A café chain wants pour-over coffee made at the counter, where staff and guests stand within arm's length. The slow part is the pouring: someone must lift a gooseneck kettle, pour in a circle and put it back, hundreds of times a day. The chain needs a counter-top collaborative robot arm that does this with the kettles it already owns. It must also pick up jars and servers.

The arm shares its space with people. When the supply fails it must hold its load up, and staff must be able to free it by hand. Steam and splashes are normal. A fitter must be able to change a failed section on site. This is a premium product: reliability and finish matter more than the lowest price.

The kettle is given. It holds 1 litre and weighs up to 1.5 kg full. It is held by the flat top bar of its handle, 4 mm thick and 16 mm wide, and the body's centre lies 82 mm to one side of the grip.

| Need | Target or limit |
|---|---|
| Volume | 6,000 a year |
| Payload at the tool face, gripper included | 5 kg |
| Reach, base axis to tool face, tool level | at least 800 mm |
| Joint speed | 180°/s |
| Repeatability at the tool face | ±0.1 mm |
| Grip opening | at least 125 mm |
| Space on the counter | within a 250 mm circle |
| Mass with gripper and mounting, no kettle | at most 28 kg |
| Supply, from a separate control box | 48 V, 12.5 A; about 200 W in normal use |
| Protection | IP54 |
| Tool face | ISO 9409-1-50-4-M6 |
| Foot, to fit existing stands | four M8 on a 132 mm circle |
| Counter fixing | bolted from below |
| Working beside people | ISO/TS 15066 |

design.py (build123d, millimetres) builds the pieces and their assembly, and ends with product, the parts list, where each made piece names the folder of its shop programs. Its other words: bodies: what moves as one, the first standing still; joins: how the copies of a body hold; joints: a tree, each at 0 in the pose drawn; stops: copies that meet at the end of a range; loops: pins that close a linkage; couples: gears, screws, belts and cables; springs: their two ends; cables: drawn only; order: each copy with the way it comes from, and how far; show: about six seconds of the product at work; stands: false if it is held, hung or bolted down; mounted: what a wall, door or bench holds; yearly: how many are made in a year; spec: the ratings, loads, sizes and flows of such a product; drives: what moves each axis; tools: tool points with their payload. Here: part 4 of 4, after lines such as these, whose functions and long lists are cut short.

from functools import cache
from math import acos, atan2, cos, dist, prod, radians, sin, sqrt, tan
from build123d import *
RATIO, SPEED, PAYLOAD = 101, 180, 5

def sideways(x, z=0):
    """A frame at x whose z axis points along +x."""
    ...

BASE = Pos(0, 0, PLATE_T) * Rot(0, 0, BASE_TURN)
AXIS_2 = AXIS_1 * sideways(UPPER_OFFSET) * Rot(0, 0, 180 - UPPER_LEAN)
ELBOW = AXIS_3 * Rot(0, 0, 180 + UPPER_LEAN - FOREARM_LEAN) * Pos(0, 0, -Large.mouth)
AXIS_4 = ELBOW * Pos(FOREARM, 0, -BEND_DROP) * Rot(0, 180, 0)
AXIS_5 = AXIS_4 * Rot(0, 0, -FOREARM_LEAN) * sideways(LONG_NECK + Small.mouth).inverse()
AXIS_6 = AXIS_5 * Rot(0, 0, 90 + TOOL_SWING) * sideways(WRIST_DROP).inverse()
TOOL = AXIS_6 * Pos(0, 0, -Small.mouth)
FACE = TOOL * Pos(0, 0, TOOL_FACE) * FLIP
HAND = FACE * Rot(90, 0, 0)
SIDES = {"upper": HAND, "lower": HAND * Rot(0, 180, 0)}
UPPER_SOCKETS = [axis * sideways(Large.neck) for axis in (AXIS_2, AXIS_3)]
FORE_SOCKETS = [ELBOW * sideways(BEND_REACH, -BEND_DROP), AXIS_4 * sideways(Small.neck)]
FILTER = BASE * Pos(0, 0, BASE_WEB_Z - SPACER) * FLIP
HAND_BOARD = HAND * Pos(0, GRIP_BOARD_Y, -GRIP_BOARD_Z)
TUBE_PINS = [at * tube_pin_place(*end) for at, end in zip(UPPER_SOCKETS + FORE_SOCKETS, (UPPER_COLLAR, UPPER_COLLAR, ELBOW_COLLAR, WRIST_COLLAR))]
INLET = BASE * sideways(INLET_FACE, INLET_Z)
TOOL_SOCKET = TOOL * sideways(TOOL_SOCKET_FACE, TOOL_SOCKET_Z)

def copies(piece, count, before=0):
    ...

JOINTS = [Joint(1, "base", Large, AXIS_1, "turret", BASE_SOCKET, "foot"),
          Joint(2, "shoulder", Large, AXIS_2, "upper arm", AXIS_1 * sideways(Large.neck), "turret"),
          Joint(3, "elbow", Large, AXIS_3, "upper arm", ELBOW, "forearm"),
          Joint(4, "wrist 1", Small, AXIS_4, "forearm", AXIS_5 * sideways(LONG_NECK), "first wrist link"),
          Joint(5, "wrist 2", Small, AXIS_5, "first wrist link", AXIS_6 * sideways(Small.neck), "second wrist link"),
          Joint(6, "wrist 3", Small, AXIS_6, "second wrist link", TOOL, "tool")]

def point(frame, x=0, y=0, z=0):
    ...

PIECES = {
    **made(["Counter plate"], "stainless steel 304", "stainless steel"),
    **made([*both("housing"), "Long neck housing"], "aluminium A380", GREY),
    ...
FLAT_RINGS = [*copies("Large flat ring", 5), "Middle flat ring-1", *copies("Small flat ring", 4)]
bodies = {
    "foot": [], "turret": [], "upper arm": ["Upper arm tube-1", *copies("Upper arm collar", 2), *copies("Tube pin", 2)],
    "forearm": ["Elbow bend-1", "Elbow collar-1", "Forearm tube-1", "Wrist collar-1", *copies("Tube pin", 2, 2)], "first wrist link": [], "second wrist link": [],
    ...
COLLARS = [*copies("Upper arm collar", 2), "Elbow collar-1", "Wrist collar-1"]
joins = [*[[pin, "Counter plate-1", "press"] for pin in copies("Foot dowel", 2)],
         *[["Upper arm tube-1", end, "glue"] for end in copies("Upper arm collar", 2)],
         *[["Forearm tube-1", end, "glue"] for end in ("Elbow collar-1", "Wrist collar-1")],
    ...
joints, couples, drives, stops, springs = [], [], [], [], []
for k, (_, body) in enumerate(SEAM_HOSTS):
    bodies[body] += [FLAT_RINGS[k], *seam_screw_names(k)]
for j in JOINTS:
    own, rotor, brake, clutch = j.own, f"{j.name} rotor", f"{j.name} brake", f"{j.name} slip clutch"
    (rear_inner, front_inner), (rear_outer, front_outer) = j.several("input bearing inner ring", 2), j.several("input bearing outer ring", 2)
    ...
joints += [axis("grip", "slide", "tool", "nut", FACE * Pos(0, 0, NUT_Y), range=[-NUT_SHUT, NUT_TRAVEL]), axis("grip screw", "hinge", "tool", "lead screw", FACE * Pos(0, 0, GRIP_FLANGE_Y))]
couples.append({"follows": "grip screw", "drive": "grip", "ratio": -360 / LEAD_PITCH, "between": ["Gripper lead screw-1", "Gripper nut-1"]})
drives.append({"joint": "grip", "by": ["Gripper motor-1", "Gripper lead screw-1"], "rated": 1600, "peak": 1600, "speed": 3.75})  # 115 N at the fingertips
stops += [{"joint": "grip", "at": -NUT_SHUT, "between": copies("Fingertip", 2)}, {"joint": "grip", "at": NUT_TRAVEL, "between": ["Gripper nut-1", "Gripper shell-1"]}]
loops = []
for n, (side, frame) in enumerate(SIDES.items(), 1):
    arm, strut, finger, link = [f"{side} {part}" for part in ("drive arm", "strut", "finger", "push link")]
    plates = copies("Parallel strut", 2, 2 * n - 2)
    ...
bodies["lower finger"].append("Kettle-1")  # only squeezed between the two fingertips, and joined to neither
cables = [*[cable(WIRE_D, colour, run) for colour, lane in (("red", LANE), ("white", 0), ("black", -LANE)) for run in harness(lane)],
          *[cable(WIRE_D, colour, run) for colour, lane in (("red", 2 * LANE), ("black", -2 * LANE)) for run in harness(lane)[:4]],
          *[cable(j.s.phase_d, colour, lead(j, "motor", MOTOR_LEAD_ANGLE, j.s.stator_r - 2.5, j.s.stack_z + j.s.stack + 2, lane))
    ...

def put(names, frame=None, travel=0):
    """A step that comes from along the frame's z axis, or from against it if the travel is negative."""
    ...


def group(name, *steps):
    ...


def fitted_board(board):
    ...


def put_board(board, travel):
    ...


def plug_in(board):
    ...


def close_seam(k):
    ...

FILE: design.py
def build_joint(j):
    own, name = j.own, j.name
    above, below = lambda names: put(names, j.frame, 150), lambda names: put(names, j.frame, -150)
    rear, front = map(list, zip(j.several("input bearing inner ring", 2), j.several("input bearing outer ring", 2)))
    heads, screws, washers = j.heads, j.common("Read head screw", 4), j.several("friction washer", 2)
    motor_set, output_set = [put(screw, at, 10) for screw, at in zip(j.common("Encoder set screw, thread lock", 2), j.ring_screws)]
    return [group(f"{name} input", put(own("input shaft")), below(own("wave generator")), below(front)),
            group(f"{name} output", put(own("output flange")), above(own("central tube")), below(own("O-ring")), below(own("slide ring"))),
            group(f"{name} hub", put(own("rotor hub")), *map(above, (own("motor rotor"), own("wave washer"), washers[0], own("brake star"), washers[1], own("circlip")))),
            group(f"{name} plate", put(own("mounting plate")), above([own("tube bearing outer ring"), own("tube bearing inner ring")]), below(heads[0]), above(screws[:2]),
                  above(heads[1]), above(screws[2:]), above(j.common("Brake solenoid") + j.common("Brake solenoid plunger"))),
            fitted_board(own("drive board")),
            group(f"{name} joint", put(j.housing), above([own("motor stator"), own("motor windings")]), below(rear), below(own("shaft seal")), below(own("flexspline")),
                  below([own("output bearing outer ring"), own("output bearing inner ring")]), below(j.several("gear screw", j.s.gear_screws)), below(own("circular spline")),
                  below(f"@{name} input"), below(f"@{name} output"), below(j.several("flange screw", j.s.gear_screws)), above(f"@{name} hub"),
                  above(own("motor encoder ring")), above(own("brake spring")), above(own("brake pin")), above(j.common("Long standoff", 3)), above(f"@{name} plate"),
                  above(j.common("Middle standoff", 3)), motor_set, above(own("output encoder ring")), output_set, put_board(own("drive board"), 60), above(j.common("Short standoff", 3)),
                  *plug_in(own("drive board")), above(own("wire grommet")), below(own("wire clamp")), above(own("lid gasket")))]


def build_finger(n, side):
    frame = SIDES[side]
    return group(f"{side} linkage", put(f"Drive arm-{n}"), put(f"Arm guard-{n}", frame * sideways(0), 10), put(f"Push link-{n}", FACE, -30), put(f"Horn pin-{n}", frame, 30),
                 put(f"Finger-{n}", FACE, 30), put(f"Arm pin-{n}", frame, 30), put(f"Strut pin-{n}", frame, 40), put(f"Parallel strut-{2 * n - 1}", frame, 20),
                 put(f"Parallel strut-{2 * n}", frame, -20), put(f"Fingertip-{n}", FACE, 50))


order = [
    *[step for j in JOINTS for step in build_joint(j)],
    *[fitted_board(f"{name} board-1") for name in ("Filter", "Tool", "Gripper")],
    group("base bracket", put("Base-1"), put("Base connector-1", INLET, 30), put(copies("Board spacer", 3), FILTER, 90), put_board("Filter board-1", 90),
          put(copies("Board screw", 3), FILTER, 90), plug_in("Filter board-1")[1]),
    *[group(name, put(tube), *[step for k in ends for step in (put(COLLARS[k], (UPPER_SOCKETS + FORE_SOCKETS)[k], -40), put(f"Tube pin-{k + 1}", TUBE_PINS[k], 25))])
      for name, tube, ends in (("upper tube", "Upper arm tube-1", (0, 1)), ("lower tube", "Forearm tube-1", (2, 3)))],
    group("flange", put("Tool flange-1"), put("Sensor dowel-2", TOOL, 20), put("Small O-ring-4", TOOL, 20)),
    group("tool end", put("Tool bracket-1"), put("Sensor dowel-1", TOOL, -30), put("Force sensor-1", TOOL, -30), put(copies("Sensor screw, thread lock", 6), TOOL, 50), put("@flange", TOOL, -30),
          put(copies("Tool flange screw, thread lock", 6), TOOL, -30), put(copies("Board spacer", 3, 3), TOOL, 40), put_board("Tool board-1", 40),
          put(copies("Board screw", 3, 3), TOOL, 40), put("Tool socket-1", TOOL_SOCKET, 20), *plug_in("Tool board-1")),
    *[build_finger(n, side) for n, side in enumerate(SIDES, 1)],
    group("gripper drive", put(["Gripper motor-1", "Gripper lead screw-1"]), put("Gripper nut-1", FACE, 80),
          *[put(names, FACE, 30) for names in ("Thrust collar-1", ["Thrust bearing shaft washer-1", "Thrust bearing cage-1"], "Thrust block-1",
                                               ["Thrust bearing cage-2", "Thrust bearing shaft washer-2"], "Journal nut, thread lock-1")],
          *[put(f"@{side} linkage", frame * sideways(0), 50) for side, frame in SIDES.items()], put(copies("Link pin", 2), HAND, 30)),
    group("gripper", put("Gripper cable shell-1"), put("Gripper grommet-1", HAND, 30), put("Cable tie-1", HAND, 30), put_board("Gripper board-1", 30),
          put(copies("Gripper board screw", 2), HAND_BOARD, 30), *plug_in("Gripper board-1"), put("@gripper drive", HAND, 60), *[put(pin, HAND, 50) for pin in copies("Pivot pin", 4)],
          put("Gripper shell-1", HAND, 50), put(copies("Shell screw", 2), HAND, 40), put(copies("Shell screw", 2, 2), HAND, -40)),
    put("Counter plate-1"), put(copies("Foot dowel", 2), BASE, 20), put("@base bracket", BASE, 30), put(copies("Foot washer", 4), BASE, 110), put(copies("Foot bolt", 4), BASE, 110),
    plug_in("Filter board-1")[0], put("@base joint", BASE, 40), *close_seam(0),
    put("@shoulder joint", AXIS_2, 40), *close_seam(1),
    put("@upper tube", UPPER_SOCKETS[0], 40), *close_seam(2),
    put("@elbow joint", UPPER_SOCKETS[0], 40), *close_seam(3),
    put("Elbow bend-1", ELBOW, -40), *close_seam(4),
    put("@lower tube", FORE_SOCKETS[0], 40), *close_seam(5),
    put("@wrist 1 joint", FORE_SOCKETS[0], 40), *close_seam(6),
    put("@wrist 2 joint", AXIS_4, -40), *close_seam(7),
    put("@wrist 3 joint", AXIS_5, -40), *close_seam(8),
    put("@tool end", AXIS_6, -40), *close_seam(9),
    {"put": FLAT_RINGS, "in_place": "wound"},  # endless bands that wait on the necks, and are slid over the seams once these are screwed
    *[put(names, j.frame, 60) for j in JOINTS for names in (j.own("lid"), j.common("Lid screw", 3))],
    group("coupling", put("Gripper coupling-1"), put("Tool dowel-1", FACE, -20)),
    group("fork", put("Gripper bracket-1"), put(copies("Bracket dowel", 2), FACE, -20)),
    put("@coupling", FACE, 20), put(copies("Tool bolt", 4), FACE, 30), put("@fork", FACE, 20),
    put(copies("Bracket screw", 4), FACE, 80), put("@gripper", FACE, 80), put(copies("Cheek screw, thread lock", 2), FACE * sideways(0), 20),
    put(copies("Cheek screw, thread lock", 2, 2), FACE * sideways(0), -20), put("Tool plug-1", TOOL_SOCKET, 10), put("Kettle-1", FACE, 80)]

product = {
    "name": "Coffee brewing collaborative robot arm, six axes, with two-finger gripper",
    "yearly": 6000,
    "pieces": PIECES, "bodies": bodies, "joins": joins, "joints": joints, "stops": stops, "loops": loops, "couples": couples, "springs": springs,
    "drives": drives, "cables": cables, "order": order,
    # The rating holds at the flange, and takes in the gripper. It falls with the load's offset: 2 kg in the fingers, which asks 10.9 of wrist 1's 11 N m.
    "tools": [{"on": "Tool flange-1", "at": point(FACE), "payload_kg": PAYLOAD}],
    "stands": False, "mounted": ["Counter plate-1"],
    "show": [{"move": {"base": 50, "shoulder": 14, "elbow": -30, "wrist 1": -16, "wrist 2": -30}, "seconds": 1.6},
             {"move": {"wrist 3": 38}, "seconds": 0.8},
             {"move": {"base": 54, "shoulder": 18, "elbow": -34, "wrist 2": -34}, "seconds": 0.4},
             {"move": {"base": 50, "shoulder": 22, "elbow": -39, "wrist 1": -17, "wrist 2": -30}, "seconds": 0.4},
             {"move": {"base": 46, "shoulder": 18, "elbow": -34, "wrist 1": -16, "wrist 2": -26}, "seconds": 0.4},
             {"move": {"base": 50, "shoulder": 14, "elbow": -30, "wrist 2": -30, "wrist 3": 0}, "seconds": 0.8},
             {"move": {"base": 0, "shoulder": 13, "elbow": 7, "wrist 1": 20, "wrist 2": 0}, "seconds": 1.4},
             {"move": {"grip": 12}, "seconds": 0.7},
             {"move": {"grip": 0, "shoulder": 0, "elbow": 0, "wrist 1": 0}, "seconds": 0.9}],
    # Mass: the arm's 20.7 kg, with estimates for gripper, counter plate and kettle. IP54 is the arm's; the gripper is open at its fingers
    "spec": {"grams": 20700 + 1000 + 2850 + 420, "volts": 48, "watts": 200, "ip": 54, "mates": [["Tool flange-1", "PCD 50"], ["Base-1", "PCD 132"]]},
}
